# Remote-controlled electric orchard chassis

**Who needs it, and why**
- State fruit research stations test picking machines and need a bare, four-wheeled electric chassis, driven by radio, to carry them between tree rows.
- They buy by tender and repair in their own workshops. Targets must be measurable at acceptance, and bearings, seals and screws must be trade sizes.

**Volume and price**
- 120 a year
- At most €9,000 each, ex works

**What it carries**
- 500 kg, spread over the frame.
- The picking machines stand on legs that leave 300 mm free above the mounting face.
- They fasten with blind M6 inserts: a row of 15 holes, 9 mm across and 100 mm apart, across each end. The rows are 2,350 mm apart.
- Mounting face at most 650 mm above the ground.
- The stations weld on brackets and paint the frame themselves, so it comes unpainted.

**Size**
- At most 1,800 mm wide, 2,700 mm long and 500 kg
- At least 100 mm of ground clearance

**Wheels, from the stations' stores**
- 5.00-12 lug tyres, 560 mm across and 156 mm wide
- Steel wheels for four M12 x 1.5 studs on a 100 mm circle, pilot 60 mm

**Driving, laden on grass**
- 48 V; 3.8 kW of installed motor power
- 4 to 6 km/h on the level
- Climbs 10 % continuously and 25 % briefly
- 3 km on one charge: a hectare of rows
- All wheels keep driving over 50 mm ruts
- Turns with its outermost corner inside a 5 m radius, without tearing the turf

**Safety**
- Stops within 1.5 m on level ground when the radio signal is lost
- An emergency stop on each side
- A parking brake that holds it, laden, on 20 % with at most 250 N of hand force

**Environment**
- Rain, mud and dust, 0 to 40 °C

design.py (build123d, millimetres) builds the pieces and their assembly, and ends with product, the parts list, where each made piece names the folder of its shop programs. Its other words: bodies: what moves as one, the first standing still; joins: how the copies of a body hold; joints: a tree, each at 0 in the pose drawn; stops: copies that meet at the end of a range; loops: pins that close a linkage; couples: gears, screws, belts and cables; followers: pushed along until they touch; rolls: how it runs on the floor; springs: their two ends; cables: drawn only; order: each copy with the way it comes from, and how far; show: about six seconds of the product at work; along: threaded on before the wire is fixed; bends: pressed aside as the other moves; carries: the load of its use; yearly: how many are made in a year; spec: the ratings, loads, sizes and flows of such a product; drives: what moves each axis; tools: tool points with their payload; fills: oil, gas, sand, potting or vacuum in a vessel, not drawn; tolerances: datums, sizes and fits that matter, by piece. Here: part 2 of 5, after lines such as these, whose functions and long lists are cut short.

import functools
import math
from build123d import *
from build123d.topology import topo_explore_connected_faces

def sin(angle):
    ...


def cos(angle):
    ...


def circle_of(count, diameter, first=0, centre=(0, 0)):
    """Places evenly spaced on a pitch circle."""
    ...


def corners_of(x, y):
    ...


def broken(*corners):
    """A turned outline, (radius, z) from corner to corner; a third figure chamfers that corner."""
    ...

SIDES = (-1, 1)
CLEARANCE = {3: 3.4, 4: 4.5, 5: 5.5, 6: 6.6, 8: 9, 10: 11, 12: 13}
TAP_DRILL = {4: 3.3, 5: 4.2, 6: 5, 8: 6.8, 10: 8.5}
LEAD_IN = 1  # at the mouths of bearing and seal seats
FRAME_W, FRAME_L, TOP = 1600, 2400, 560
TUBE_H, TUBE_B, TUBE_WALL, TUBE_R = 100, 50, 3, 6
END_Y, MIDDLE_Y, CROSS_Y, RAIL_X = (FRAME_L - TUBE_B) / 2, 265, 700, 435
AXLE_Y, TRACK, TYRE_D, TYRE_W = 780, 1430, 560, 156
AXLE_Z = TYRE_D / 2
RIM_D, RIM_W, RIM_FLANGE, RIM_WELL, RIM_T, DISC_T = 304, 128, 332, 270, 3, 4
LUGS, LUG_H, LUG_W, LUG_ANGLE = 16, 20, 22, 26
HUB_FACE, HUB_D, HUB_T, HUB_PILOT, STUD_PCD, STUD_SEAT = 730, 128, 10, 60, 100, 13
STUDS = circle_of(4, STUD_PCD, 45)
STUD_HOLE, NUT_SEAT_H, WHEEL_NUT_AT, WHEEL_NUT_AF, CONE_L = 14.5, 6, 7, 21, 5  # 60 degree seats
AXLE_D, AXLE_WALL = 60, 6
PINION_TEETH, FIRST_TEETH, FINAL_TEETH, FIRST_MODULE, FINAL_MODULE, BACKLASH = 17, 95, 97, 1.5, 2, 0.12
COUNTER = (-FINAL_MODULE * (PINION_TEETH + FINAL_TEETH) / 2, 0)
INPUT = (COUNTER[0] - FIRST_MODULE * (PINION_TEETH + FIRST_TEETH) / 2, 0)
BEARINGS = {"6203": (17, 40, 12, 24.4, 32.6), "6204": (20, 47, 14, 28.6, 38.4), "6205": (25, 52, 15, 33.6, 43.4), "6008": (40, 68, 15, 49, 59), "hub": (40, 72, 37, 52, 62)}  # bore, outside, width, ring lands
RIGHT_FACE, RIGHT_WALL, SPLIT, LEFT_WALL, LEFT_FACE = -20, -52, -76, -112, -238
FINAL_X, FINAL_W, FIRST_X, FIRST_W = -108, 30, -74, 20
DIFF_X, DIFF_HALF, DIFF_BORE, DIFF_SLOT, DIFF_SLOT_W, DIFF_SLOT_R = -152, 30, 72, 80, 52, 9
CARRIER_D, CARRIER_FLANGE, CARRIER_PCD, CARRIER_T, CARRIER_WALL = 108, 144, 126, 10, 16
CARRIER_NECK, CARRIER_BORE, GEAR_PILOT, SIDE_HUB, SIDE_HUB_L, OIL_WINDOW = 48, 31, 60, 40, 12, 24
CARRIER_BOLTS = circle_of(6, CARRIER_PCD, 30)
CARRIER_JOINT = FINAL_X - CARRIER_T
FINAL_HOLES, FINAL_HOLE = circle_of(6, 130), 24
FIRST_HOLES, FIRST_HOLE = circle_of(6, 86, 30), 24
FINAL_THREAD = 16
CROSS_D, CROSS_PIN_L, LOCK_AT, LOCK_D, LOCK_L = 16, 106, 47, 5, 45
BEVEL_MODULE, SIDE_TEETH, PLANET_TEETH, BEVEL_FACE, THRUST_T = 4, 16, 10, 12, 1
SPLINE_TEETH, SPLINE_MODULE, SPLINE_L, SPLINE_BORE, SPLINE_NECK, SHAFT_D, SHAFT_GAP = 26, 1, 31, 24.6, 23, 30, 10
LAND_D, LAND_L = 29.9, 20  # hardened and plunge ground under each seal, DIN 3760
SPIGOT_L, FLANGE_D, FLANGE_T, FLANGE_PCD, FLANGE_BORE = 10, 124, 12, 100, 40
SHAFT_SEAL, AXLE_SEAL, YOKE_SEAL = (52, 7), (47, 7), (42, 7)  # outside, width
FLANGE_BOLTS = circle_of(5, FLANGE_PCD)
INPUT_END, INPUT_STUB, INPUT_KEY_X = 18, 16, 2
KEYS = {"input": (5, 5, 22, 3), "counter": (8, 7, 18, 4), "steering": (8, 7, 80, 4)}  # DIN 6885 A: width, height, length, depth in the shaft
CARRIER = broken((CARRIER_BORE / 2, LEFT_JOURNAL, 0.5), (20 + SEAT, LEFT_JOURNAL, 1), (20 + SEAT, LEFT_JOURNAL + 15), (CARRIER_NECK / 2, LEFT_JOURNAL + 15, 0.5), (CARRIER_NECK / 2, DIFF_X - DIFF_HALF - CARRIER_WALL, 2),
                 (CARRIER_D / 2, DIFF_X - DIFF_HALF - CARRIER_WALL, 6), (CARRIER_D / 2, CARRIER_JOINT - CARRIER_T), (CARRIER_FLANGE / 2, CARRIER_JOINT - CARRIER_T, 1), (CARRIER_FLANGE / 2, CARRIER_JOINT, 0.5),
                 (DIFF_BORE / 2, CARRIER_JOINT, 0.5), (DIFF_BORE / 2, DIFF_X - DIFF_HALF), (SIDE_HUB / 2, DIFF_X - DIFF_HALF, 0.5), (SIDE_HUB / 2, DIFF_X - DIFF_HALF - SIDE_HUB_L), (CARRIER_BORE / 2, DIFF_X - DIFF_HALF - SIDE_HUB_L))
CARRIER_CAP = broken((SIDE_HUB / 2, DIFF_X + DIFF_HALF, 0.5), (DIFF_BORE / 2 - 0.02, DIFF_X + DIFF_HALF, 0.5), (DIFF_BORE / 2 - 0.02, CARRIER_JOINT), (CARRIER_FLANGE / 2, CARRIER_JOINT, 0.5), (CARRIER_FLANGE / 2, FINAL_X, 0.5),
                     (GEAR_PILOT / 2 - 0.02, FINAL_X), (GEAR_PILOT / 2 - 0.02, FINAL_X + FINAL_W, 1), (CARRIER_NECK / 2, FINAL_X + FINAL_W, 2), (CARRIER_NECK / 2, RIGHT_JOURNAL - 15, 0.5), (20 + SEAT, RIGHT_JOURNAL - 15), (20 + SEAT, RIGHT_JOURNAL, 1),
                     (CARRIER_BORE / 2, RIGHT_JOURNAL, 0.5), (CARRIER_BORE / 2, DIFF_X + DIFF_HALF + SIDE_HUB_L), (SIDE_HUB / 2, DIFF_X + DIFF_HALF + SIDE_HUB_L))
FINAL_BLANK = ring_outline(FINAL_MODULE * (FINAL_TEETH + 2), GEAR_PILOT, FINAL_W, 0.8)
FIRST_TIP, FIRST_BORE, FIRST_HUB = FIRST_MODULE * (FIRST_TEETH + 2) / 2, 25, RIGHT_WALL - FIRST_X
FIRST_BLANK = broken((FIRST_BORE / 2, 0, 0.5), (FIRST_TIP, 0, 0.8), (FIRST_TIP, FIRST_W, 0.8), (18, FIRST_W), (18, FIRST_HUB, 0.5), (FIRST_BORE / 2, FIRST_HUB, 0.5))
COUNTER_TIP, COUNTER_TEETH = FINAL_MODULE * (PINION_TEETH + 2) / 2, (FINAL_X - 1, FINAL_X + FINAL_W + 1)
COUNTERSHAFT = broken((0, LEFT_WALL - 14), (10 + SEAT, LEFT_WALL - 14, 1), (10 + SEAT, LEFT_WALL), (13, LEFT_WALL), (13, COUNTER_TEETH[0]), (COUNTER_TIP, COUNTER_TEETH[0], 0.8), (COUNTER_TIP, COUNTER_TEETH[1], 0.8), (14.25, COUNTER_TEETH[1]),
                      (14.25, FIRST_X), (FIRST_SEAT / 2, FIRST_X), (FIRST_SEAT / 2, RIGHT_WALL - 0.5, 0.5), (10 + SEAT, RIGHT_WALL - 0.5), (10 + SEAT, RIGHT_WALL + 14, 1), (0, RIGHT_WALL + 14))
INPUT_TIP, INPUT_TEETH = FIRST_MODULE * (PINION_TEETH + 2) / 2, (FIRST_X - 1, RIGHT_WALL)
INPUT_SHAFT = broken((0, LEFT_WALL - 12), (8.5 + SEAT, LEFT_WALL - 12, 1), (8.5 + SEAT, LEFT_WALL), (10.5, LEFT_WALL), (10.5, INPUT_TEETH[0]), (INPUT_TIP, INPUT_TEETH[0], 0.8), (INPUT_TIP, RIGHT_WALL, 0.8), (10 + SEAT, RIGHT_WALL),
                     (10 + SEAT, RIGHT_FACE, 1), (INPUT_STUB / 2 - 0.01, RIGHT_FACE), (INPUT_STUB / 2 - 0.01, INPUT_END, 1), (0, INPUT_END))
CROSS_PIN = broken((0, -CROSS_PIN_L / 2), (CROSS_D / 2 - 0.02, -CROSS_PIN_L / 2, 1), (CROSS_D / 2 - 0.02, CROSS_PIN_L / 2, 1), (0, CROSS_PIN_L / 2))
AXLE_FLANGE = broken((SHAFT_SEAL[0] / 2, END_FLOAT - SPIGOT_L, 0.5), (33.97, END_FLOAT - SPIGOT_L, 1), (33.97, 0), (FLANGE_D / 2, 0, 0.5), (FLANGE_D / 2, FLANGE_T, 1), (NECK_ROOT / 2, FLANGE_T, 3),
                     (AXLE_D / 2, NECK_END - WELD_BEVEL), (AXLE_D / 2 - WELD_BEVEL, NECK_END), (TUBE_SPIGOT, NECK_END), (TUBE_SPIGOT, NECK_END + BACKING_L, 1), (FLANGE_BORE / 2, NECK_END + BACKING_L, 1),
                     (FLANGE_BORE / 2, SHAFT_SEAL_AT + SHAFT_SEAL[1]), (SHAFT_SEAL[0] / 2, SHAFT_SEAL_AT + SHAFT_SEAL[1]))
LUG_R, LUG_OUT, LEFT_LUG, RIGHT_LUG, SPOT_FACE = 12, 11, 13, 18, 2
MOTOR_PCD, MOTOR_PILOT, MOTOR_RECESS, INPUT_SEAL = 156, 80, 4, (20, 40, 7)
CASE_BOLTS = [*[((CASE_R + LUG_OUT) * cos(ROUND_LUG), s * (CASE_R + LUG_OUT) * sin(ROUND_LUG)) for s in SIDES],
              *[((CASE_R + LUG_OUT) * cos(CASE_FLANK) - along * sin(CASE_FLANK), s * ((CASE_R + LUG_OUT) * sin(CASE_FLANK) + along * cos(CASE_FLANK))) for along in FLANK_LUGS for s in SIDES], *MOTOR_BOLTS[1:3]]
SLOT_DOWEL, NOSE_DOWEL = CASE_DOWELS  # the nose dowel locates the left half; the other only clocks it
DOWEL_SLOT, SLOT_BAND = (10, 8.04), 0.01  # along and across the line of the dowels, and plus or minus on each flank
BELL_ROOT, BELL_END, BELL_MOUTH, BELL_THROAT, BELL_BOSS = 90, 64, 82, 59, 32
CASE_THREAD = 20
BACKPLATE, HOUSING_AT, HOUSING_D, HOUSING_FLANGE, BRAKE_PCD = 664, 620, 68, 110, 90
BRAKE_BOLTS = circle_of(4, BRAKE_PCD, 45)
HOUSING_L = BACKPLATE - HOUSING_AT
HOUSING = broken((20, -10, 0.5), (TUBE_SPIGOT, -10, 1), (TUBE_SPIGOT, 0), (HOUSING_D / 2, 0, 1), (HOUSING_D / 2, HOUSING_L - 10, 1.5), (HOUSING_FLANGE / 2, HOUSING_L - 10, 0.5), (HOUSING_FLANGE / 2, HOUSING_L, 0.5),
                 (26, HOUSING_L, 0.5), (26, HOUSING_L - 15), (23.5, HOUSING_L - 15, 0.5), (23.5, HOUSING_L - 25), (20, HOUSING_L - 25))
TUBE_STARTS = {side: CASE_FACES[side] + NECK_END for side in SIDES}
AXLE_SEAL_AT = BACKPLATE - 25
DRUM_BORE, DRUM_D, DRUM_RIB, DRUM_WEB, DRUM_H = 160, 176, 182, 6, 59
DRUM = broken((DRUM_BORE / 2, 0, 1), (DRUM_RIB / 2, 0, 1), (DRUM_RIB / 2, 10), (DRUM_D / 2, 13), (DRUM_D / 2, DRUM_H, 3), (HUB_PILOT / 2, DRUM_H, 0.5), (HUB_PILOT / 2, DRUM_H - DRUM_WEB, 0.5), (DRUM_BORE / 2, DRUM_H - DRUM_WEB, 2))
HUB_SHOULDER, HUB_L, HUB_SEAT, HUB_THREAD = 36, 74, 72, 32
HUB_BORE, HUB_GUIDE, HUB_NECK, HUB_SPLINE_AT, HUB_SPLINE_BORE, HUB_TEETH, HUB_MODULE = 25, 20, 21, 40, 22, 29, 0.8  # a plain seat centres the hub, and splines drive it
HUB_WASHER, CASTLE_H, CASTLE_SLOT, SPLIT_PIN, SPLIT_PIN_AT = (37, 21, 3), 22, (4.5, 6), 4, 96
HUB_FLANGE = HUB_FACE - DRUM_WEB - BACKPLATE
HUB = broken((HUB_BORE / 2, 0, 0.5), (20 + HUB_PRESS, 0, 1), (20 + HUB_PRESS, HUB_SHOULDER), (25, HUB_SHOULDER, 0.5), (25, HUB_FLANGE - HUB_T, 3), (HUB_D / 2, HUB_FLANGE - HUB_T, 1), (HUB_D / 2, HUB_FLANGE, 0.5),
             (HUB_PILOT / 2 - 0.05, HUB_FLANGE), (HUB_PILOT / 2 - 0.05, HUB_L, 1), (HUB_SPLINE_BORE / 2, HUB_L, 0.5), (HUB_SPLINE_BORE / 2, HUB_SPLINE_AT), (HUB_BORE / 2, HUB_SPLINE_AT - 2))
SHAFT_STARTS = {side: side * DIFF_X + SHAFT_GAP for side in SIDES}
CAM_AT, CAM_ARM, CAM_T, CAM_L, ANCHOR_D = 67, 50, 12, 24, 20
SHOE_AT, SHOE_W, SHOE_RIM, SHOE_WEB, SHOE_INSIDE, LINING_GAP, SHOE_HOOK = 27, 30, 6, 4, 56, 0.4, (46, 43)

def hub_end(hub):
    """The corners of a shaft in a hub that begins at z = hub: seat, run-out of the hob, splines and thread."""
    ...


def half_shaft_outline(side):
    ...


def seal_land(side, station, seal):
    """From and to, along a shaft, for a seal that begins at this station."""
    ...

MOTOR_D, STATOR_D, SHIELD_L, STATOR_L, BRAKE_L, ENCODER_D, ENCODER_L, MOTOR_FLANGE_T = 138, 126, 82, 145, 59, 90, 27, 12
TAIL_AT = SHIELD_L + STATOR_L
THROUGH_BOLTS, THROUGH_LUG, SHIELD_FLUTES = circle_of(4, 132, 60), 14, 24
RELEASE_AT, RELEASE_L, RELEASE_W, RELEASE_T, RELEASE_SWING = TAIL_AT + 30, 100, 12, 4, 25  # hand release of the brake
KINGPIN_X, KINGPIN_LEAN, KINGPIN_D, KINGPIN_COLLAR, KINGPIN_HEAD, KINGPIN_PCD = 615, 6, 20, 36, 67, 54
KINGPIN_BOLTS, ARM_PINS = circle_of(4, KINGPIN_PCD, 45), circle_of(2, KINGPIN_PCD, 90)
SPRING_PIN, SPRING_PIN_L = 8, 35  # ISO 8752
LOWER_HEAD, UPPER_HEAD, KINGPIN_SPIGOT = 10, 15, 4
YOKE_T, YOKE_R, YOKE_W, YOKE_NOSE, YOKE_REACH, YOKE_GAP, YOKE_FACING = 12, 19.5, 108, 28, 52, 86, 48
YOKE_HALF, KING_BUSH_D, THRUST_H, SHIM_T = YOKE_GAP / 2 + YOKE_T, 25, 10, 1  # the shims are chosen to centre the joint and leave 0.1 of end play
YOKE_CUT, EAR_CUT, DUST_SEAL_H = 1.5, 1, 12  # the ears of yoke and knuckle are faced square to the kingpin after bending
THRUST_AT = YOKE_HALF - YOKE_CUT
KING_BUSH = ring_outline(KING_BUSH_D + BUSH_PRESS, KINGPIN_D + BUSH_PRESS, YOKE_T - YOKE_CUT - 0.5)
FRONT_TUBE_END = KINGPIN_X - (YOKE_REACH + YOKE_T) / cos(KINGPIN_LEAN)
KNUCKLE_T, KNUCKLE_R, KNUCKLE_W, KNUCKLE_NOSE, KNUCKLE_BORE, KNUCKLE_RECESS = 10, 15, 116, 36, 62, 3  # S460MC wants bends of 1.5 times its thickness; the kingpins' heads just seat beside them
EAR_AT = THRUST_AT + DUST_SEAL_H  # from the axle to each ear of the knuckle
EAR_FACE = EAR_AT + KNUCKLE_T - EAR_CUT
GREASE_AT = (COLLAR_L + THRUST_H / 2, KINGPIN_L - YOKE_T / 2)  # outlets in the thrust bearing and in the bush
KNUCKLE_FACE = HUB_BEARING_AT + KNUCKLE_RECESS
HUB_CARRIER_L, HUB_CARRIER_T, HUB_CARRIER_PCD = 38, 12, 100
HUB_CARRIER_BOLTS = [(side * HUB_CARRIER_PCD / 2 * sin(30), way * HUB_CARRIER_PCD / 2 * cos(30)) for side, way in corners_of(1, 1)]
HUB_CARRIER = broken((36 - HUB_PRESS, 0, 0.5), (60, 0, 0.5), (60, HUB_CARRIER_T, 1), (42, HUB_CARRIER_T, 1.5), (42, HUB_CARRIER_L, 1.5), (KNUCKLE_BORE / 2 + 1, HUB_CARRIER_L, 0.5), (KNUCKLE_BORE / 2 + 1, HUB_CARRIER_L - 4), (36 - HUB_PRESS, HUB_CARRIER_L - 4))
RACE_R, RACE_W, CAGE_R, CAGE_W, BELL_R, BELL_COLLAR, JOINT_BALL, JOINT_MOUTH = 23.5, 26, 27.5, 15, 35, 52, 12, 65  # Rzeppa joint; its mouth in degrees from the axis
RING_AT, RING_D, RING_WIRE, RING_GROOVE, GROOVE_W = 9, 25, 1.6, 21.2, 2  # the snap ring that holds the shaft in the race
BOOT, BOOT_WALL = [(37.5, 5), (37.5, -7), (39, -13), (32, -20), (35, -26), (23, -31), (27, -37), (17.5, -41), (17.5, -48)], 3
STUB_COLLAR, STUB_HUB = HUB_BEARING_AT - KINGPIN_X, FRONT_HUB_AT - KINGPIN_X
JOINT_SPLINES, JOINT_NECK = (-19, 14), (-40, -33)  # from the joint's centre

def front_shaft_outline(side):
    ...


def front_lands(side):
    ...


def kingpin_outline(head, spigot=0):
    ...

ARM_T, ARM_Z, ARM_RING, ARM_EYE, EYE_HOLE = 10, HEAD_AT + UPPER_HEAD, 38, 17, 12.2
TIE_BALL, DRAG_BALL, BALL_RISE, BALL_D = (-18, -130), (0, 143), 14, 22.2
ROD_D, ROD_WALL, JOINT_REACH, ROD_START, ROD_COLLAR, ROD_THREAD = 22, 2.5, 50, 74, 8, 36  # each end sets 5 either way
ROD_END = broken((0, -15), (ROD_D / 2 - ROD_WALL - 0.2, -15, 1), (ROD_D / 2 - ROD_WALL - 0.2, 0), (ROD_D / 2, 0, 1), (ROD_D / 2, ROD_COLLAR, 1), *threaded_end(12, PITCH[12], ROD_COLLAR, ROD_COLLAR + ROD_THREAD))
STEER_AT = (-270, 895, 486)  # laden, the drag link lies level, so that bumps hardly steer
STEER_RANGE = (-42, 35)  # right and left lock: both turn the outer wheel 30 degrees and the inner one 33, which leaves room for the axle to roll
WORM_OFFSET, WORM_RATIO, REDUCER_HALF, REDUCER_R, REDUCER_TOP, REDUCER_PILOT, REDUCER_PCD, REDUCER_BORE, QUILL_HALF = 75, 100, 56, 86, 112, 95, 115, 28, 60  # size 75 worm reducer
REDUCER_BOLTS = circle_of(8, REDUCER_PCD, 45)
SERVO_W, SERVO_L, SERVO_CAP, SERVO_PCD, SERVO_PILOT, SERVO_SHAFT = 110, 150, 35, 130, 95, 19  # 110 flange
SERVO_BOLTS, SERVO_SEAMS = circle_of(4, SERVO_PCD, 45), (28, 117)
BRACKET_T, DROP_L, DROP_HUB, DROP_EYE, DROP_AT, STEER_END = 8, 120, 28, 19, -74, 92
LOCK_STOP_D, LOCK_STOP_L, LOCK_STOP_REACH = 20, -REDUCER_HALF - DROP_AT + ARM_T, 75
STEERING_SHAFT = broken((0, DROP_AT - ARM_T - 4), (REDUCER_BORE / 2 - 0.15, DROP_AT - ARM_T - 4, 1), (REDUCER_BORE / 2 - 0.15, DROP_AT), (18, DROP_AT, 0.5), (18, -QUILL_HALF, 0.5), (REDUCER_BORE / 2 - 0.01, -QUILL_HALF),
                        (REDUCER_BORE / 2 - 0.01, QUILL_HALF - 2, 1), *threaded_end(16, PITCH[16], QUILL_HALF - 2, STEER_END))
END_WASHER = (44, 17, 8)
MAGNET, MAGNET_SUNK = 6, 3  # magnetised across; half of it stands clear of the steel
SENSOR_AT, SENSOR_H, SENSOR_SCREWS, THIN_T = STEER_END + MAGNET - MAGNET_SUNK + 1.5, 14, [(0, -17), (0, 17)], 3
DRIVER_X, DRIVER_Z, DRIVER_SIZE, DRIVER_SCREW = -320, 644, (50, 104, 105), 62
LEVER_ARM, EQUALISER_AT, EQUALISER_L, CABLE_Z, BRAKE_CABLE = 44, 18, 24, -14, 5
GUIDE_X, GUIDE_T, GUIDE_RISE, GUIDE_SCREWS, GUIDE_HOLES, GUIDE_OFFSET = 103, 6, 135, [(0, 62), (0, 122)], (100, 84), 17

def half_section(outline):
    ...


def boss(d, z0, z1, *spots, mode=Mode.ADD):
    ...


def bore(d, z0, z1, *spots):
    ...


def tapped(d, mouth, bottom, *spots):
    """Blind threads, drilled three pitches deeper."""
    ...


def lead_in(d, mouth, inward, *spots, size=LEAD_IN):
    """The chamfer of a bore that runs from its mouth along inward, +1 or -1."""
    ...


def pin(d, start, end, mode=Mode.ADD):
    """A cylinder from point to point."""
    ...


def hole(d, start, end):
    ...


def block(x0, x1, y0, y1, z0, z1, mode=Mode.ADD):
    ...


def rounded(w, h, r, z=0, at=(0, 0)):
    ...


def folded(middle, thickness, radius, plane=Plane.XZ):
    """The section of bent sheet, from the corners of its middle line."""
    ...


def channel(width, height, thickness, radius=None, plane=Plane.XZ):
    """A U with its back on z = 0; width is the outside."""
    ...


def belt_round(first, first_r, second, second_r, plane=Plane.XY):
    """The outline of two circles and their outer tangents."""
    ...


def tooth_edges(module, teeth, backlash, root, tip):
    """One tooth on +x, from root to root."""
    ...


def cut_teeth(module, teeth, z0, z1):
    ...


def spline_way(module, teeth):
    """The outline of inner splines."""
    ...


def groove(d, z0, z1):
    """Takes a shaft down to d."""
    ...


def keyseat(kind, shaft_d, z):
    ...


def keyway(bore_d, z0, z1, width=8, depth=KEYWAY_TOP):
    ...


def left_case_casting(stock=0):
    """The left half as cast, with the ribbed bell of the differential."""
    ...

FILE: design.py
def make_left_case():
    face, wall = LEFT_FACE - SPLIT, LEFT_WALL - SPLIT
    with BuildPart() as case:
        add(left_case_casting())
        bore(68, face, face + BELL_BOSS + 1)
        bore(47, wall + 1, wall - 14, COUNTER)
        bore(40, wall, wall - 16, COUNTER)
        bore(40, wall + 1, wall - 12, INPUT)
        bore(34, wall, wall - 14, INPUT)
        tapped(10, face, face + CASE_THREAD, *FLANGE_BOLTS)
        bore(CLEARANCE[8], 0, -LEFT_LUG, *CASE_BOLTS)
        bore(16, SPOT_FACE - LEFT_LUG, -LEFT_LUG - 1, *CASE_BOLTS)
        bore(8, 0, -LEFT_LUG, NOSE_DOWEL)
        with BuildSketch():
            with Locations(SLOT_DOWEL):
                SlotOverall(*DOWEL_SLOT)
        extrude(amount=-LEFT_LUG, mode=Mode.SUBTRACT)
        chamfer(case.edges(Select.LAST).group_by(Axis.Z)[-1], LEAD_IN / 2)
        lead_in(68, face, 1)
        lead_in(68, face + BELL_BOSS, -1)
        lead_in(47, wall, -1, COUNTER)
        lead_in(40, wall, -1, INPUT)
        lead_in(8, 0, -1, NOSE_DOWEL, size=LEAD_IN / 2)
    return case.part


# Gears and differential

def make_input_shaft():
    with BuildPart() as shaft:
        revolve(half_section(INPUT_SHAFT), Axis.Z)
        cut_teeth(FIRST_MODULE, PINION_TEETH, *INPUT_TEETH)
        keyseat("input", INPUT_STUB, INPUT_KEY_X)
    return shaft.part


def make_countershaft():
    with BuildPart() as shaft:
        revolve(half_section(COUNTERSHAFT), Axis.Z)
        cut_teeth(FINAL_MODULE, PINION_TEETH, *COUNTER_TEETH)
        keyseat("counter", FIRST_BORE, FIRST_X + FIRST_HUB / 2)
    return shaft.part


def make_first_gear():
    with BuildPart() as gear:
        revolve(half_section(FIRST_BLANK), Axis.Z)
        bore(FIRST_HOLE, 0, FIRST_W, *FIRST_HOLES)
        keyway(FIRST_BORE, 0, FIRST_HUB)
        cut_teeth(FIRST_MODULE, FIRST_TEETH, 0, FIRST_W)
    return gear.part


def make_final_gear():
    with BuildPart() as gear:
        revolve(half_section(FINAL_BLANK), Axis.Z)
        bore(FINAL_HOLE, 0, FINAL_W, *FINAL_HOLES)
        tapped(8, 0, FINAL_THREAD, *CARRIER_BOLTS)
        cut_teeth(FINAL_MODULE, FINAL_TEETH, 0, FINAL_W)
    return gear.part


def make_carrier():
    with BuildPart() as carrier:
        revolve(half_section(CARRIER), Axis.Z)
        extrude(rounded(DIFF_SLOT, DIFF_SLOT_W, DIFF_SLOT_R, DIFF_X - DIFF_HALF + 4), 2 * DIFF_HALF, mode=Mode.SUBTRACT)
        hole(CROSS_D, (-CARRIER_D, 0, DIFF_X), (CARRIER_D, 0, DIFF_X))
        hole(OIL_WINDOW, (0, -CARRIER_D, DIFF_X), (0, CARRIER_D, DIFF_X))
        bore(LOCK_D, CARRIER_JOINT, CARRIER_JOINT - LOCK_L - 2, (LOCK_AT, 0))
        bore(CLEARANCE[8], CARRIER_JOINT, CARRIER_JOINT - CARRIER_T, *CARRIER_BOLTS)
    return carrier.part


def make_carrier_cap():
    with BuildPart() as cap:
        revolve(half_section(CARRIER_CAP), Axis.Z)
        bore(CLEARANCE[8], CARRIER_JOINT, FINAL_X, *CARRIER_BOLTS)
    return cap.part


def make_cross_pin():
    with BuildPart() as cross_pin:
        revolve(half_section(CROSS_PIN), Axis.Z)
        hole(LOCK_D + 0.3, (-CROSS_D, 0, LOCK_AT), (CROSS_D, 0, LOCK_AT))
    return cross_pin.part


def bevel_gear(teeth, mate, back, first):
    """A straight bevel gear with its apex at the origin and its back at z = back; first is the angle of a tooth."""
    cone = math.degrees(math.atan2(teeth, mate))
    reach = BEVEL_MODULE * math.hypot(teeth, mate) / 2
    pitch, inner = reach * sin(cone) / cos(cone), 1 - BEVEL_FACE / reach
    root = Vector(reach * sin(cone) - 1.1 * BEVEL_MODULE * cos(cone), reach * cos(cone) + 1.1 * BEVEL_MODULE * sin(cone))
    revolve(half_section([(0, root.Y * inner), (root.X * inner, root.Y * inner), (root.X, root.Y), (root.X, back), (0, back)]), Axis.Z)
    sections = []
    for size in (1, inner):
        module = BEVEL_MODULE * size
        edges = tooth_edges(module, teeth / cos(cone), 0.3 * size, pitch * size - 1.4 * module, pitch * size + 0.8 * module)
        back_cone = Plane((0, 0, size * reach / cos(cone)), x_dir=(cos(cone), 0, -sin(cone)), z_dir=(sin(cone), 0, cos(cone)))
        sections.append(back_cone * Wire([*edges, Edge.make_line(edges[-1] @ 1, edges[0] @ 0)]))
    tooth = Solid.make_loft(sections, ruled=True)
    with PolarLocations(0, teeth, first):
        add(tooth)


def make_side_gear():
    back = DIFF_HALF - THRUST_T - 0.1
    with BuildPart() as gear:
        bevel_gear(SIDE_TEETH, PLANET_TEETH, back, 180 / SIDE_TEETH)
        boss(SIDE_HUB - 0.08, back, DIFF_HALF + SIDE_HUB_L - 1)
        extrude(Face(spline_way(SPLINE_MODULE, SPLINE_TEETH)), 2 * DIFF_HALF, dir=(0, 0, 1), mode=Mode.SUBTRACT)
        bore(SPLINE_BORE, 0, 2 * DIFF_HALF)
    return gear.part


def make_planet_gear():
    with BuildPart() as gear:
        bevel_gear(PLANET_TEETH, SIDE_TEETH, DIFF_SLOT / 2 - THRUST_T - 0.1, 0)
        bore(CROSS_D + 0.02, 0, DIFF_SLOT)
    return gear.part


def make_washer(outside, inside, thickness):
    with BuildPart() as washer:
        with BuildSketch():
            Circle(outside / 2)
            Circle(inside / 2, mode=Mode.SUBTRACT)
        extrude(amount=thickness)
    return washer.part


def make_side_washer():
    return make_washer(58, SIDE_HUB + 0.4, THRUST_T)


def make_planet_washer():
    return make_washer(32, CROSS_D + 0.4, THRUST_T)


# Axle tubes and wheel ends

def make_axle_flange():
    with BuildPart() as flange:
        revolve(half_section(AXLE_FLANGE), Axis.Z)
        bore(CLEARANCE[10], 0, FLANGE_T, *FLANGE_BOLTS)
    return flange.part


def round_tube(d, wall, z0, z1):
    boss(d, z0, z1)
    bore(d - 2 * wall, z0, z1)


def make_left_axle_tube():
    with BuildPart() as tube:
        round_tube(AXLE_D, AXLE_WALL, 0, HOUSING_AT - TUBE_STARTS[-1])
    return tube.part


def make_right_axle_tube():
    with BuildPart() as tube:
        round_tube(AXLE_D, AXLE_WALL, 0, HOUSING_AT - TUBE_STARTS[1])
    return tube.part


def make_bearing_housing():
    with BuildPart() as housing:
        revolve(half_section(HOUSING), Axis.Z)
        bore(8, HOUSING_L - 10, HOUSING_L, *BRAKE_BOLTS)
    return housing.part


def hub_drive(hub):
    """The splines and the split pin's hole, for a hub that begins at z = hub."""
    cut_teeth(HUB_MODULE, HUB_TEETH, hub + HUB_SPLINE_AT - 4, hub + HUB_SEAT)
    hole(SPLIT_PIN, (0, -HUB_BORE, hub + SPLIT_PIN_AT), (0, HUB_BORE, hub + SPLIT_PIN_AT))


def make_half_shaft(side):
    with BuildPart() as shaft:
        revolve(half_section(half_shaft_outline(side)), Axis.Z)
        groove(LAND_D, *seal_land(side, AXLE_SEAL_AT, AXLE_SEAL))
        cut_teeth(SPLINE_MODULE, SPLINE_TEETH, 0, SPLINE_L + 4)
        hub_drive(BACKPLATE - SHAFT_STARTS[side])
    return shaft.part


def make_left_half_shaft():
    return make_half_shaft(-1)


def make_right_half_shaft():
    return make_half_shaft(1)


def make_wheel_hub():
    with BuildPart() as hub:
        revolve(half_section(HUB), Axis.Z)
        extrude(Face(spline_way(HUB_MODULE, HUB_TEETH)), HUB_L, dir=(0, 0, 1), mode=Mode.SUBTRACT)
        bore(STUD_SEAT, HUB_FLANGE - HUB_T, HUB_FLANGE, *STUDS)
    return hub.part


def make_brake_drum():
    with BuildPart() as drum:
        revolve(half_section(DRUM), Axis.Z)
        bore(CLEARANCE[12], DRUM_H - DRUM_WEB, DRUM_H, *STUDS)
    return drum.part


def make_brake_backplate():
    """Of a bought 160 mm cam brake, with the shoes' anchor, the cam's bearing and the cable's abutments."""
    with BuildPart() as brake:
        revolve(half_section([(22.5, 0), (DRUM_RIB / 2 + 5, 0), (DRUM_RIB / 2 + 5, 12), (DRUM_RIB / 2 + 2, 12), (DRUM_RIB / 2 + 2, 3), (22.5, 3)]), Axis.Z)
        boss(ANCHOR_D, 0, 36, (0, -CAM_AT))
        boss(22, -18, 8, (0, CAM_AT))
        for side in SIDES:
            block(side * 56, side * 62, CAM_AT - 8, CAM_AT + CAM_ARM + 10, -32, -16)
            block(side * 56, side * 62, CAM_AT - 8, CAM_AT + 4, -16, 0)
        hole(8, (-70, CAM_AT + CAM_ARM, -23), (70, CAM_AT + CAM_ARM, -23))
        bore(12.1, -18, 8, (0, CAM_AT))
        bore(CLEARANCE[8], 0, 3, *BRAKE_BOLTS)
    return brake.part


def make_brake_shoe():
    """z = 0 in the middle of its web; its heel sits on the anchor, and its toe on the cam."""
    lining, rim = DRUM_BORE / 2 - LINING_GAP, DRUM_BORE / 2 - SHOE_RIM
    half = [(lining, SHOE_W / 2), (rim, SHOE_W / 2), (rim, SHOE_WEB / 2), (SHOE_INSIDE, SHOE_WEB / 2)]
    with BuildPart() as shoe:
        revolve(half_section([*half, *[(r, -z) for r, z in half[::-1]]]), Axis.Z)
        split(bisect_by=Plane.YZ.offset(CAM_T / 2))
        bore(ANCHOR_D + 0.04, -SHOE_W, SHOE_W, (0, -CAM_AT))
        bore(3, -SHOE_WEB, SHOE_WEB, *corners_of(*SHOE_HOOK)[1::2])
    return shoe.part


def make_shoe_spring():
    """Stretched by 10 between the shoes, with a hook in each web."""
    reach = SHOE_HOOK[0] - 0.5
    with BuildPart() as spring:
        with BuildLine(Plane.XZ):
            FilletPolyline((-reach, -SHOE_WEB), (-reach, 7), (reach, 7), (reach, -SHOE_WEB), radius=3)
        with BuildSketch(Plane.XY.offset(-SHOE_WEB)):
            with Locations((-reach, 0)):
                Circle(1)
        sweep()
        pin(9, (-30, 0, 7), (30, 0, 7))
    return spring.part


def make_brake_cam():
    with BuildPart() as cam:
        boss(12, -28, 9)
        with BuildSketch(Plane.XY.offset(8.2)):
            SlotOverall(CAM_L, CAM_T, rotation=90)
        extrude(amount=32)
        extrude(belt_round((0, 0), 11, (0, CAM_ARM), 7, Plane.XY.offset(-26)), 7.8)
    return cam.part


def make_guide_plate():
    with BuildPart() as plate:
        with BuildSketch() as outline:
            with Locations((0, 24)):
                Rectangle(44, GUIDE_RISE - 24, align=(Align.CENTER, Align.MIN))
            fillet(outline.vertices().group_by(Axis.Y)[-1], 8)
            Circle(AXLE_D / 2, mode=Mode.SUBTRACT)
        extrude(amount=GUIDE_T)
        bore(6, 0, GUIDE_T, *GUIDE_SCREWS)
    return plate.part


def make_cable_guide():
    with BuildPart() as guide:
        extrude(rounded(36, 78, 6, at=(0, 92)), 4)
        extrude(rounded(36, 42, 6, at=(0, 92)), 30)
        bore(CLEARANCE[6], 0, 4, *GUIDE_SCREWS)
        for height in GUIDE_HOLES:
            hole(BRAKE_CABLE + 1, (-20, height, GUIDE_OFFSET), (20, height, GUIDE_OFFSET))
    return guide.part


# Traction motors, bought: z = 0 on the flange

def fluted(z0, z1):
    """The ribs of an end shield, and the lugs of the through bolts."""
    with Locations((0, 0, (z0 + z1) / 2)):
        with PolarLocations(MOTOR_D / 2, SHIELD_FLUTES, 180 / SHIELD_FLUTES):
            Box(5, 7, z1 - z0, mode=Mode.SUBTRACT)
    boss(THROUGH_LUG, z0, z1, *THROUGH_BOLTS)
    bore(5, z0, z1, *THROUGH_BOLTS)


def make_motor_shield():
    ears = circle_of(4, MOTOR_PCD, 45)
    with BuildPart() as shield:
        revolve(half_section(broken((15.1, 0.5 - MOTOR_RECESS), (MOTOR_PILOT / 2 - 0.03, 0.5 - MOTOR_RECESS, 0.5), (MOTOR_PILOT / 2 - 0.03, 0), (MOTOR_D / 2, 0), (MOTOR_D / 2, SHIELD_L, 2), (56, SHIELD_L), (56, 24), (15.1, 24))), Axis.Z)
        for ear in ears:
            extrude(belt_round(Vector(ear) * 0.6, 22, ear, 10), MOTOR_FLANGE_T)
        fluted(SHIELD_L / 4, SHIELD_L)
        block(-28, 28, MOTOR_D / 2 - 10, MOTOR_D / 2 + 8, 22, 66)
        for x in (-20, 0, 20):
            pin(8, (x, MOTOR_D / 2, 44), (x, MOTOR_D / 2 + 22, 44))
        bore(CLEARANCE[8], 0, MOTOR_FLANGE_T, *ears)
    return shield.part


def make_motor_stator():
    with BuildPart() as stator:
        with BuildSketch(Plane.XY.offset(SHIELD_L)):
            Circle(STATOR_D / 2 - 5)
            with PolarLocations(STATOR_D / 2 - 4, 28):
                Rectangle(8, 4)
            Circle(33, mode=Mode.SUBTRACT)
        extrude(amount=STATOR_L)
    return stator.part


def make_motor_brake():
    edge = [Vector(RELEASE_W / 2, y) for y in (0, RELEASE_L)]
    with BuildPart() as brake:
        revolve(half_section([(r, TAIL_AT + z) for r, z in broken((10.1, 12), (56, 12), (56, 0), (MOTOR_D / 2, 0, 2), (MOTOR_D / 2, BRAKE_L, 4), (10.1, BRAKE_L), (10.1, 46), (50, 46), (50, 37), (10.1, 37))]), Axis.Z)
        fluted(TAIL_AT, TAIL_AT + BRAKE_L)
        with BuildSketch(Plane.XY.offset(RELEASE_AT - 0.1)):
            Circle(20.05)
            Polygon(*edge, *[Vector(-end.X, end.Y).rotate(Axis.Z, RELEASE_SWING) for end in edge[::-1]], align=None)
        extrude(amount=RELEASE_T + 0.2, mode=Mode.SUBTRACT)
    return brake.part


def make_brake_release():
    """Turned over into its detent, it lifts the brake's armature for towing, and its switch locks the controller."""
    with BuildPart() as release:
        boss(40, RELEASE_AT, RELEASE_AT + RELEASE_T)
        block(-RELEASE_W / 2, RELEASE_W / 2, 0, RELEASE_L, RELEASE_AT, RELEASE_AT + RELEASE_T)
        with Locations((0, RELEASE_L, RELEASE_AT + RELEASE_T / 2)):
            Sphere(10)
        bore(22, RELEASE_AT, RELEASE_AT + RELEASE_T)
    return release.part


def make_motor_encoder():
    start = TAIL_AT + BRAKE_L
    with BuildPart() as encoder:
        revolve(half_section(broken((12, start), (ENCODER_D / 2, start), (ENCODER_D / 2, start + ENCODER_L, 3), (0, start + ENCODER_L), (0, start + 18), (12, start + 18))), Axis.Z)
    return encoder.part


def make_motor_rotor():
    start = TAIL_AT
    with BuildPart() as rotor:
        revolve(half_section([(0, 42), (INPUT_STUB / 2, 42), (INPUT_STUB / 2, 2), (15, 2), (15, 24.2), (22, 24.2), (22, 50), (15, 56), (15, SHIELD_L), (32.5, SHIELD_L), (32.5, start), (15, start), (15, start + 11.8), (10, start + 11.8),
                              (10, start + 38), (48, start + 38), (48, start + 45), (10, start + 45), (10, start + BRAKE_L + 14), (0, start + BRAKE_L + 14)]), Axis.Z)
        keyway(INPUT_STUB, 2, 42, KEYS["input"][0], 2.3)
    return rotor.part


# Front axle

def make_front_tube(side):
    length = FRONT_TUBE_END - TUBE_STARTS[side]
    with BuildPart() as tube:
        round_tube(AXLE_D, AXLE_WALL, 0, length + 10)
        split(bisect_by=Plane((0, 0, length), z_dir=(0, sin(KINGPIN_LEAN), cos(KINGPIN_LEAN))), keep=Keep.BOTTOM)
    return tube.part


def make_left_front_tube():
    return make_front_tube(-1)


def make_right_front_tube():
    return make_front_tube(1)


YOKE_SHAFT = Pos(0, 0, YOKE_REACH + YOKE_T) * Rot(0, -KINGPIN_LEAN, 0)  # z outward along the shaft, from the joint's centre

def make_yoke_blank():
    """Its back lies on z = 0, its upper ear toward +x."""
    centre = YOKE_REACH + YOKE_T
    with BuildPart() as yoke:
        extrude(channel(2 * YOKE_HALF, centre + YOKE_NOSE, YOKE_T, YOKE_R), YOKE_W / 2, both=True)
        with BuildSketch(Plane.YZ) as ear:
            Polygon(*[(side * y, z) for side in SIDES for y, z in [(YOKE_W / 2, 0), (YOKE_W / 2, 36), (YOKE_NOSE, centre + YOKE_NOSE)][::side]], align=None)
            fillet(ear.vertices().group_by(Axis.Y)[-1], 24)
        extrude(amount=YOKE_GAP, both=True, mode=Mode.INTERSECT)
    return yoke.part


def make_yoke():
    centre = YOKE_REACH + YOKE_T
    with BuildPart() as yoke:
        add(make_yoke_blank())
        hole(KING_BUSH_D, (-YOKE_GAP, 0, centre), (YOKE_GAP, 0, centre))
        for side in SIDES:
            hole(YOKE_FACING, (side * THRUST_AT, 0, centre), (side * YOKE_GAP, 0, centre))
        with Locations(YOKE_SHAFT):
            bore(YOKE_SEAL[0], 0, -YOKE_GAP)
    return yoke.part


KNUCKLE_PIN = Plane((0, 0, KNUCKLE_FACE - KINGPIN_X), x_dir=(-sin(KINGPIN_LEAN), 0, cos(KINGPIN_LEAN)), z_dir=(cos(KINGPIN_LEAN), 0, sin(KINGPIN_LEAN)))  # z up the kingpin, x along the ears


def make_knuckle_blank():
    """Its back lies on z = 0, square to the wheel's axis; its ears are square to the kingpin, the upper one toward +x."""
    tips = [KNUCKLE_PIN.from_local_coords((KNUCKLE_NOSE, 0, side * (EAR_AT + KNUCKLE_T / 2))) for side in SIDES]
    corners = [tip - KNUCKLE_PIN.x_dir * (tip.Z - KNUCKLE_T / 2) / cos(KINGPIN_LEAN) for tip in tips]
    with BuildPart() as blank:
        extrude(folded([(point.X, point.Z) for point in (tips[0], *corners, tips[1])], KNUCKLE_T, KNUCKLE_R), KNUCKLE_W / 2, both=True)
        with BuildSketch(KNUCKLE_PIN) as ear:
            Polygon(*[(x, side * y) for side in SIDES for x, y in [(KNUCKLE_NOSE, 30), (-26, KNUCKLE_W / 2), (-90, KNUCKLE_W / 2)][::side]], align=None)
            fillet(ear.vertices().group_by(Axis.X)[-1], 20)
        extrude(amount=100, both=True, mode=Mode.INTERSECT)
    return blank.part


def make_knuckle():
    with BuildPart() as knuckle:
        add(make_knuckle_blank())
        bore(KNUCKLE_BORE, 0, KNUCKLE_T)
        bore(BEARINGS["hub"][1] + 0.1, 0, KNUCKLE_RECESS)
        bore(CLEARANCE[10], 0, KNUCKLE_T, *HUB_CARRIER_BOLTS)
        with Locations(KNUCKLE_PIN):
            for side in SIDES:
                block(-KNUCKLE_W, KNUCKLE_W, -KNUCKLE_W, KNUCKLE_W, side * EAR_FACE, side * (EAR_FACE + KNUCKLE_T), Mode.SUBTRACT)
                bore(KINGPIN_COLLAR, side * EAR_AT, side * EAR_FACE)
                lead_in(KINGPIN_COLLAR, side * EAR_FACE, -side, size=LEAD_IN / 2)
                bore(8, side * EAR_AT, side * EAR_FACE, *KINGPIN_BOLTS)
            bore(SPRING_PIN, EAR_AT, EAR_FACE, *ARM_PINS)
    return knuckle.part


def make_kingpin(head, spigot=0, pins=()):
    with BuildPart() as kingpin:
        revolve(half_section(kingpin_outline(head, spigot)), Axis.Z)
        bore(CLEARANCE[8], -head, 0, *KINGPIN_BOLTS)
        if pins:
            bore(SPRING_PIN, -head, 0, *pins)
        bore(6, -head - spigot, 8 - head - spigot)
        revolve(half_section([(0, -head), (TAP_DRILL[6] / 2, -head), (TAP_DRILL[6] / 2, GREASE_AT[1] + 1.5), (0, GREASE_AT[1] + 3)]), Axis.Z, mode=Mode.SUBTRACT)
        for z in GREASE_AT:
            hole(3, (0, 0, z), (0, KINGPIN_D, z))
    return kingpin.part


def make_lower_kingpin():
    return make_kingpin(LOWER_HEAD)


def make_upper_kingpin():
    """Its head lifts the steering arm, so that the tie rod passes over the gear case; two spring pins carry the arm's torque into the knuckle."""
    return make_kingpin(UPPER_HEAD, KINGPIN_SPIGOT, ARM_PINS)


def make_kingpin_bush():
    with BuildPart() as bush:
        revolve(half_section(KING_BUSH), Axis.Z)
    return bush.part


def make_kingpin_shim():
    with BuildPart() as shim:
        boss(KINGPIN_HEAD, 0, SHIM_T)
        bore(KINGPIN_COLLAR + 0.4, 0, SHIM_T)
        bore(CLEARANCE[8], 0, SHIM_T, *KINGPIN_BOLTS, *ARM_PINS)
    return shim.part


def make_dust_seal():
    """It grips the kingpin's collar and shrouds the thrust bearing; its lip presses on the yoke and lets old grease out."""
    r, lip = KINGPIN_COLLAR / 2, DUST_SEAL_H + 0.3
    with BuildPart() as seal:
        revolve(half_section([(r - 0.5, 0), (r + 4, 0), (r + 4, 5), (r + 2.5, 6), (r + 2.5, 9), (r + 5, lip), (r + 3, lip), (r + 0.3, 9), (r + 0.3, 3), (r - 0.5, 2)]), Axis.Z)
    return seal.part


def make_steering_arm(*balls):
    with BuildPart() as arm:
        for ball in balls:
            extrude(belt_round((0, 0), ARM_RING, ball, ARM_EYE), ARM_T)
        bore(KINGPIN_D + 0.1, 0, ARM_T)
        bore(CLEARANCE[8], 0, ARM_T, *KINGPIN_BOLTS)
        bore(SPRING_PIN, 0, ARM_T, *ARM_PINS)
        bore(EYE_HOLE, 0, ARM_T, *balls)
    return arm.part


LEFT_TIE_BALL = (TIE_BALL[0], -TIE_BALL[1])


def make_left_steering_arm():
    return make_steering_arm(LEFT_TIE_BALL)


def make_right_steering_arm():
    return make_steering_arm(TIE_BALL, DRAG_BALL)


def make_hub_carrier():
    with BuildPart() as carrier:
        revolve(half_section(HUB_CARRIER), Axis.Z)
        bore(10, 0, HUB_CARRIER_T, *HUB_CARRIER_BOLTS)
    return carrier.part


def make_front_shaft(side):
    centre = KINGPIN_X - SHAFT_STARTS[side]
    with BuildPart() as shaft:
        revolve(half_section(front_shaft_outline(side)), Axis.Z)
        for land in front_lands(side):
            groove(LAND_D, *land)
        groove(RING_GROOVE, centre + RING_AT - GROOVE_W / 2, centre + RING_AT + GROOVE_W / 2)
        cut_teeth(SPLINE_MODULE, SPLINE_TEETH, 0, SPLINE_L + 4)
        cut_teeth(SPLINE_MODULE, SPLINE_TEETH, *[centre + z for z in JOINT_SPLINES])
    return shaft.part


def make_left_front_shaft():
    return make_front_shaft(-1)


def make_right_front_shaft():
    return make_front_shaft(1)


# Constant-velocity joints, bought: z = 0 in the centre. Four of their eight balls are drawn

BALL_CIRCLE = (RACE_R + CAGE_R) / 2


def joint_balls(count, turn=0, play=0, mode=Mode.ADD):
    with PolarLocations(BALL_CIRCLE, count, turn):
        Sphere(JOINT_BALL / 2 + play, rotation=(0, 90, 40), mode=mode)


def joint_sphere(radius, mode=Mode.ADD):
    Sphere(radius, rotation=(0, 0, 45), mode=mode)


def joint_tracks(turn):
    """Two balls run in tracks, and the two across from them lie in pockets."""
    with Locations(Rot(0, 0, turn) * Rot(0, 90, 0)):
        Torus(BALL_CIRCLE, JOINT_BALL / 2 + 0.02, mode=Mode.SUBTRACT)
    joint_balls(2, turn, 0.02, Mode.SUBTRACT)


def make_joint_race():
    with BuildPart() as race:
        joint_sphere(RACE_R)
        Box(2 * BELL_R, 2 * BELL_R, RACE_W, mode=Mode.INTERSECT)
        extrude(Face(spline_way(SPLINE_MODULE, SPLINE_TEETH)), RACE_W, both=True, mode=Mode.SUBTRACT)
        bore(SPLINE_BORE, -RACE_W, RACE_W)
        joint_tracks(0)
        bore(RING_D + 2 * RING_WIRE, RING_AT - GROOVE_W / 2, RING_AT + GROOVE_W / 2)
    return race.part


def make_joint_cage():
    with BuildPart() as cage:
        joint_sphere(CAGE_R - 0.04)
        Box(2 * BELL_R, 2 * BELL_R, CAGE_W, mode=Mode.INTERSECT)
        joint_sphere(RACE_R + 0.04, Mode.SUBTRACT)
        joint_balls(4)
    return cage.part


def make_joint_bell():
    """The outer race, in one piece with the splined stub."""
    with BuildPart() as bell:
        revolve(half_section(broken((0, 0), (BELL_COLLAR / 2, 0), (BELL_COLLAR / 2, STUB_COLLAR, 1), (HUB_BORE / 2 - 0.01, STUB_COLLAR), *hub_end(STUB_HUB))), Axis.Z)
        joint_sphere(BELL_R)
        joint_sphere(CAGE_R, Mode.SUBTRACT)
        revolve(half_section([(0, 0), (0, -2 * BELL_R), (2 * BELL_R * sin(JOINT_MOUTH), -2 * BELL_R * cos(JOINT_MOUTH))]), Axis.Z, mode=Mode.SUBTRACT)
        joint_tracks(90)
        hub_drive(STUB_HUB)
    return bell.part


def make_joint_boot():
    with BuildPart() as boot:
        revolve(half_section([*BOOT[::-1], *[(r - BOOT_WALL, z) for r, z in BOOT]]), Axis.Z)
        Sphere(BELL_R + 0.02, mode=Mode.SUBTRACT)
    return boot.part


def make_boot_clamp(radius):
    return make_washer(2 * radius + 1.2, 2 * radius - 0.4, 6)


def make_joint_ring():
    """The race squeezes it into the shaft's groove, and it springs out against the floor of the race's own."""
    with BuildPart() as ring:
        with BuildSketch(Plane.XZ):
            with Locations(((RING_D + RING_WIRE) / 2, 0)):
                Circle(RING_WIRE / 2)
        revolve(axis=Axis.Z, revolution_arc=320)
    return ring.part


# Steering linkage

def on_axle(y):
    return Plane((0, y, AXLE_Z), x_dir=(0, 1, 0), z_dir=(1, 0, 0)).location


KINGPINS = [Pos(side * KINGPIN_X, AXLE_Y, AXLE_Z) * Rot(0, 0, 90 - 90 * side) * Rot(0, -KINGPIN_LEAN, 0) for side in SIDES]  # x outward, z up the pin
REDUCER = Plane(STEER_AT, x_dir=(1, 0, 0), z_dir=(0, -1, 0)).location
BALL_Z = ARM_Z + ARM_T + BALL_RISE
EYE_BALLS = [KINGPINS[0] * Pos(*LEFT_TIE_BALL, BALL_Z), KINGPINS[1] * Pos(*TIE_BALL, BALL_Z), KINGPINS[1] * Pos(*DRAG_BALL, ARM_Z - BALL_RISE) * Rot(180, 0, 0),
              REDUCER * Pos(0, -DROP_L, DROP_AT - ARM_T - BALL_RISE) * Rot(180, 0, 0)]
BALLS = [ball.position for ball in EYE_BALLS]
TIE_ROD_L, DRAG_LINK_L = ((BALLS[k + 1] - BALLS[k]).length - 2 * ROD_START for k in (0, 2))


def make_tie_rod():
    with BuildPart() as rod:
        round_tube(ROD_D, ROD_WALL, 0, TIE_ROD_L)
        hole(3, (0, 0, TIE_ROD_L / 2), (ROD_D, 0, TIE_ROD_L / 2))
    return rod.part


def make_drag_link():
    with BuildPart() as link:
        round_tube(ROD_D, ROD_WALL, 0, DRAG_LINK_L)
        hole(3, (0, 0, DRAG_LINK_L / 2), (ROD_D, 0, DRAG_LINK_L / 2))
    return link.part


def make_rod_end():
    with BuildPart() as end:
        revolve(half_section(ROD_END), Axis.Z)
    return end.part


def make_rod_eye():
    with BuildPart() as eye:
        pin(12, (0, 0, 0), (22, 0, 0))
        pin(19, (22, 0, 0), (JOINT_REACH, 0, 0))
        revolve(half_section(broken((0, -6.2), (16, -6.2, 1.5), (16, 6.2, 1.5), (0, 6.2))), Axis.Z)
        hole(12, (JOINT_REACH - 26, 0, 0), (JOINT_REACH, 0, 0))
        Sphere(BALL_D / 2 + 0.05, mode=Mode.SUBTRACT)
    return eye.part


def make_eye_ball():
    with BuildPart() as ball:
        Sphere(BALL_D / 2)
        boss(16, -BALL_RISE, BALL_RISE)
        bore(EYE_HOLE, -BALL_RISE, BALL_RISE)
    return ball.part


def lock_stop_at(lock):
    """Where a stop touches the drop arm's flank at this lock."""
    side, taper = math.copysign(1, lock), math.degrees(math.asin((DROP_HUB - DROP_EYE) / DROP_L))
    return tuple(Vector(-side * (DROP_HUB + LOCK_STOP_D / 2), -LOCK_STOP_REACH).rotate(Axis.Z, side * taper - lock))[:2]


LOCK_STOPS = [lock_stop_at(lock) for lock in STEER_RANGE]


def make_lock_stop():
    with BuildPart() as stop:
        boss(LOCK_STOP_D, 0, LOCK_STOP_L)
    return stop.part


def make_steering_bracket():
    """Drawn about the reducer's output axis; it spans from the left rail to the spine."""
    rail, spine = -RAIL_X + TUBE_B / 2 - STEER_AT[0], -TUBE_H / 2 - STEER_AT[0]
    top, driver_x, driver_y = TOP - TUBE_R - STEER_AT[2], DRIVER_X - STEER_AT[0], DRIVER_Z - STEER_AT[2]
    peak = driver_y + DRIVER_SCREW + 14
    with BuildPart() as bracket:
        with BuildSketch() as outline:
            Polygon((rail, top - TUBE_H + 2 * TUBE_R), (-75, -75), (75, -75), (140, top - TUBE_B + 2 * TUBE_R), (spine, top - TUBE_B + 2 * TUBE_R), (spine, top),
                    (driver_x + 30, top), (driver_x + 30, peak), (driver_x - 30, peak), (driver_x - 30, top), (rail, top), align=None)
            fillet([v for v in outline.vertices() if rail + 1 < v.X < spine - 1], 10)
        extrude(amount=BRACKET_T)
        bore(REDUCER_PILOT + 0.4, 0, BRACKET_T)
        bore(CLEARANCE[8], 0, BRACKET_T, *REDUCER_BOLTS)
        bore(LOCK_STOP_D + 0.4, 0, BRACKET_T, *LOCK_STOPS)
        bore(5, 0, BRACKET_T, *[(driver_x, driver_y + side * DRIVER_SCREW) for side in SIDES])
    return bracket.part


def make_steering_shaft():
    with BuildPart() as shaft:
        revolve(half_section(STEERING_SHAFT), Axis.Z)
        keyseat("steering", REDUCER_BORE, 0)
        bore(MAGNET + 0.1, STEER_END, STEER_END - MAGNET_SUNK)
    return shaft.part


def make_drop_arm():
    with BuildPart() as arm:
        extrude(belt_round((0, 0), DROP_HUB, (0, -DROP_L), DROP_EYE), ARM_T)
        bore(REDUCER_BORE, 0, ARM_T)
        bore(EYE_HOLE, 0, ARM_T, (0, -DROP_L))
    return arm.part


def make_end_washer():
    return make_washer(*END_WASHER)


SENSOR_RISE = SENSOR_AT + SENSOR_H - REDUCER_HALF
SENSOR_BOLTS = [REDUCER_BOLTS[2], REDUCER_BOLTS[4]]


def make_sensor_bracket():
    """Its foot lies on the reducer's face, z = 0; its shelf reaches over the shaft's end."""
    back = SENSOR_BOLTS[0][0] - 24
    with BuildPart() as bracket:
        extrude(folded([(back + 36, THIN_T / 2), (back, THIN_T / 2), (back, SENSOR_RISE + THIN_T / 2), (16, SENSOR_RISE + THIN_T / 2)], THIN_T, THIN_T), 54, both=True)
        with BuildSketch(Plane.YZ):
            Polygon(*[(side * y, z) for side in SIDES for y, z in [(54, 0), (54, 18), (26, SENSOR_RISE - 12), (26, SENSOR_RISE + THIN_T)][::side]], align=None)
        extrude(amount=100, both=True, mode=Mode.INTERSECT)
        bore(REDUCER_PILOT + 1, 0, THIN_T)
        bore(CLEARANCE[8], 0, THIN_T, *SENSOR_BOLTS)
        bore(CLEARANCE[4], SENSOR_RISE, SENSOR_RISE + THIN_T, *SENSOR_SCREWS)
    return bracket.part


def make_angle_sensor():
    with BuildPart() as sensor:
        boss(24, 0, SENSOR_H)
        with BuildSketch(Plane.XY.offset(SENSOR_H)):
            SlotCenterToCenter(34, 12, rotation=90)
        extrude(amount=-7)
        bore(4, SENSOR_H - 7, SENSOR_H, *SENSOR_SCREWS)
    return sensor.part


# Worm reducer and servo, bought

WORM_AXIS = Plane((WORM_OFFSET, REDUCER_TOP, 0), x_dir=(1, 0, 0), z_dir=(0, 1, 0))


def make_reducer_case():
    with BuildPart() as case:
        extrude(rounded(2 * REDUCER_R + 33, 2 * REDUCER_R, 12, at=(16.5, 0)), REDUCER_HALF - 10, both=True)
        boss(140, -REDUCER_HALF, REDUCER_HALF)
        boss(REDUCER_PILOT, -REDUCER_HALF - 3, REDUCER_HALF + 3)
        with Locations(*[(x, y, 0) for x in (13 - REDUCER_R, REDUCER_R + 20) for y in (13 - REDUCER_R, REDUCER_R - 13)]):
            Cylinder(11, 2 * REDUCER_HALF)
        pin(76, (WORM_OFFSET, 0, 0), (WORM_OFFSET, REDUCER_TOP, 0))
        extrude(WORM_AXIS * rounded(SERVO_W, SERVO_W, 10), -14)
        bore(118, -20.2, 20.2)
        bore(45.1, -QUILL_HALF, QUILL_HALF)
        hole(30.1, (WORM_OFFSET, -72, 0), (WORM_OFFSET, REDUCER_TOP, 0))
        hole(46, (WORM_OFFSET, -40.2, 0), (WORM_OFFSET, 40.2, 0))
        hole(SERVO_PILOT, (WORM_OFFSET, REDUCER_TOP - 5, 0), (WORM_OFFSET, REDUCER_TOP, 0))
        for side in SIDES:
            bore(8, side * REDUCER_HALF, side * (REDUCER_HALF - 16), *REDUCER_BOLTS)
        for x, z in SERVO_BOLTS:
            hole(8, (WORM_OFFSET + x, REDUCER_TOP - 14, z), (WORM_OFFSET + x, REDUCER_TOP, z))
    return case.part


def make_reducer_wheel():
    with BuildPart() as wheel:
        boss(45, -QUILL_HALF, QUILL_HALF)
        boss(70, -20, 20)
        boss(2 * (WORM_OFFSET - 17), -13, 13)
        Torus(WORM_OFFSET, 20.4, mode=Mode.SUBTRACT)
        bore(REDUCER_BORE, -QUILL_HALF, QUILL_HALF)
        keyway(REDUCER_BORE, -QUILL_HALF, QUILL_HALF)
    return wheel.part


def make_reducer_worm():
    """z = 0 on the servo's flange."""
    with BuildPart() as worm:
        boss(30, -REDUCER_TOP - 70, -8)
        boss(40, -REDUCER_TOP - 40, -REDUCER_TOP + 40)
        bore(SERVO_SHAFT, -8, -58)
        keyway(SERVO_SHAFT, -8, -58, 6, 2.8)
    return worm.part


def make_servo_stator():
    with BuildPart() as servo:
        with BuildSketch() as section:
            Rectangle(SERVO_W, SERVO_W)
            chamfer(section.vertices(), 31)
        extrude(amount=SERVO_L)
        extrude(rounded(SERVO_W, SERVO_W, 10), 12)
        revolve(half_section(broken((0, SERVO_L), (46, SERVO_L), (46, SERVO_L + SERVO_CAP, 6), (0, SERVO_L + SERVO_CAP))), Axis.Z)
        for z in SERVO_SEAMS:
            with BuildSketch(Plane.XY.offset(z)):
                Rectangle(SERVO_W + 2, SERVO_W + 2)
                add(offset(section.sketch, -1, mode=Mode.PRIVATE), mode=Mode.SUBTRACT)
            extrude(amount=1.5, mode=Mode.SUBTRACT)
        boss(SERVO_PILOT - 0.06, -4, 0)
        for z in (SERVO_L - 50, SERVO_L - 14):
            pin(24, (0, 0, z), (SERVO_W / 2 + 22, 0, z))
        bore(SERVO_SHAFT + 0.1, -4, SERVO_L + 20)
        bore(58, 29.8, SERVO_L - 29.8)
        bore(CLEARANCE[8], 0, 12, *SERVO_BOLTS)
    return servo.part


def make_servo_rotor():
    with BuildPart() as rotor:
        boss(SERVO_SHAFT, -55, SERVO_L + 18)
        boss(57, 30, SERVO_L - 30)
        block(0, SERVO_SHAFT / 2 + 2.5, -3, 3, -52, -12)
    return rotor.part


DRIVER_PLUGS = (-40, -20, 0, 20, 40)


def make_steering_driver():
    """Its back on z = 0, its plugs toward +z."""
    width, height, depth = DRIVER_SIZE
    with BuildPart() as driver:
        extrude(rounded(width, 2 * DRIVER_SCREW + 16, 4), 3)
        extrude(rounded(width, height, 3), depth)
        with Locations(*[(-width / 2, 0, z) for z in range(18, depth - 10, 12)]):
            Box(16, height, 6, mode=Mode.SUBTRACT)
        with Locations(*[(6, y, depth) for y in DRIVER_PLUGS]):
            Box(14, 15, 16)
        bore(CLEARANCE[5], 0, 3, *[(0, side * DRIVER_SCREW) for side in SIDES])
    return driver.part


# Wheels, bought with their tyres

def tyre_section(bead, side, shoulder, crown):
    """From each bead an arc over the sidewall to the shoulder, and one over the crown."""
    with BuildSketch(Plane.XZ) as section:
        with BuildLine():
            for way in SIDES:
                ThreePointArc(*[(r, way * z) for r, z in (bead, side, shoulder)])
            ThreePointArc((shoulder[0], -shoulder[1]), (crown, 0), shoulder)
            Line((bead[0], -bead[1]), bead)
        make_face()
    return section.sketch


def make_tyre():
    bead, crown, half = RIM_FLANGE / 2 + 2, TYRE_D / 2, TYRE_W / 2
    tread = tyre_section((bead + 22, half - 20), (crown - 46, half), (crown - 15, half - 8), crown)
    carcass = tyre_section((bead, RIM_W / 2), (crown - 76, half - 5), (crown - LUG_H - 12, half - 18), crown - LUG_H)
    air = tyre_section((bead, RIM_W / 2 - 10), (crown - 76, half - 14), (crown - LUG_H - 20, half - 25), crown - LUG_H - 10)
    lugs = []
    for side in SIDES:
        for turn, across, length, angle in ((0, 42, 114, -LUG_ANGLE), (180 / LUGS, 38, 38, 85)):
            with BuildPart() as lug:
                with BuildSketch(Plane.XZ.offset(68 - crown)):
                    with Locations((-20, side * across)):
                        Rectangle(LUG_W, length, rotation=-side * angle)
                extrude(amount=-80)
                revolve(tread, Axis.Z, mode=Mode.INTERSECT)
            lugs += [lug.part.transformed(rotate=(0, 0, turn + (side + 1) * 90 / LUGS + 360 * k / LUGS + 2)) for k in range(LUGS)]
    with BuildPart() as tyre:
        revolve(carcass, Axis.Z)
        boss(2 * bead, -RIM_W / 2, RIM_W / 2)
        bore(RIM_D, -half, half)
        bore(2 * bead, 10 - RIM_W / 2, RIM_W / 2 - 10)
        add(lugs)
        revolve(air, Axis.Z, mode=Mode.SUBTRACT)
    return tyre.part


def nut_cone(z, *spots, mode=Mode.ADD, length=CONE_L):
    """The 60 degree cone of a wheel nut, down from z."""
    with Locations(*[(x, y, z - length / 2) for x, y in spots or [(0, 0)]]):
        Cone(WHEEL_NUT_AF / 2 - length * sin(30) / cos(30), WHEEL_NUT_AF / 2, length, mode=mode)
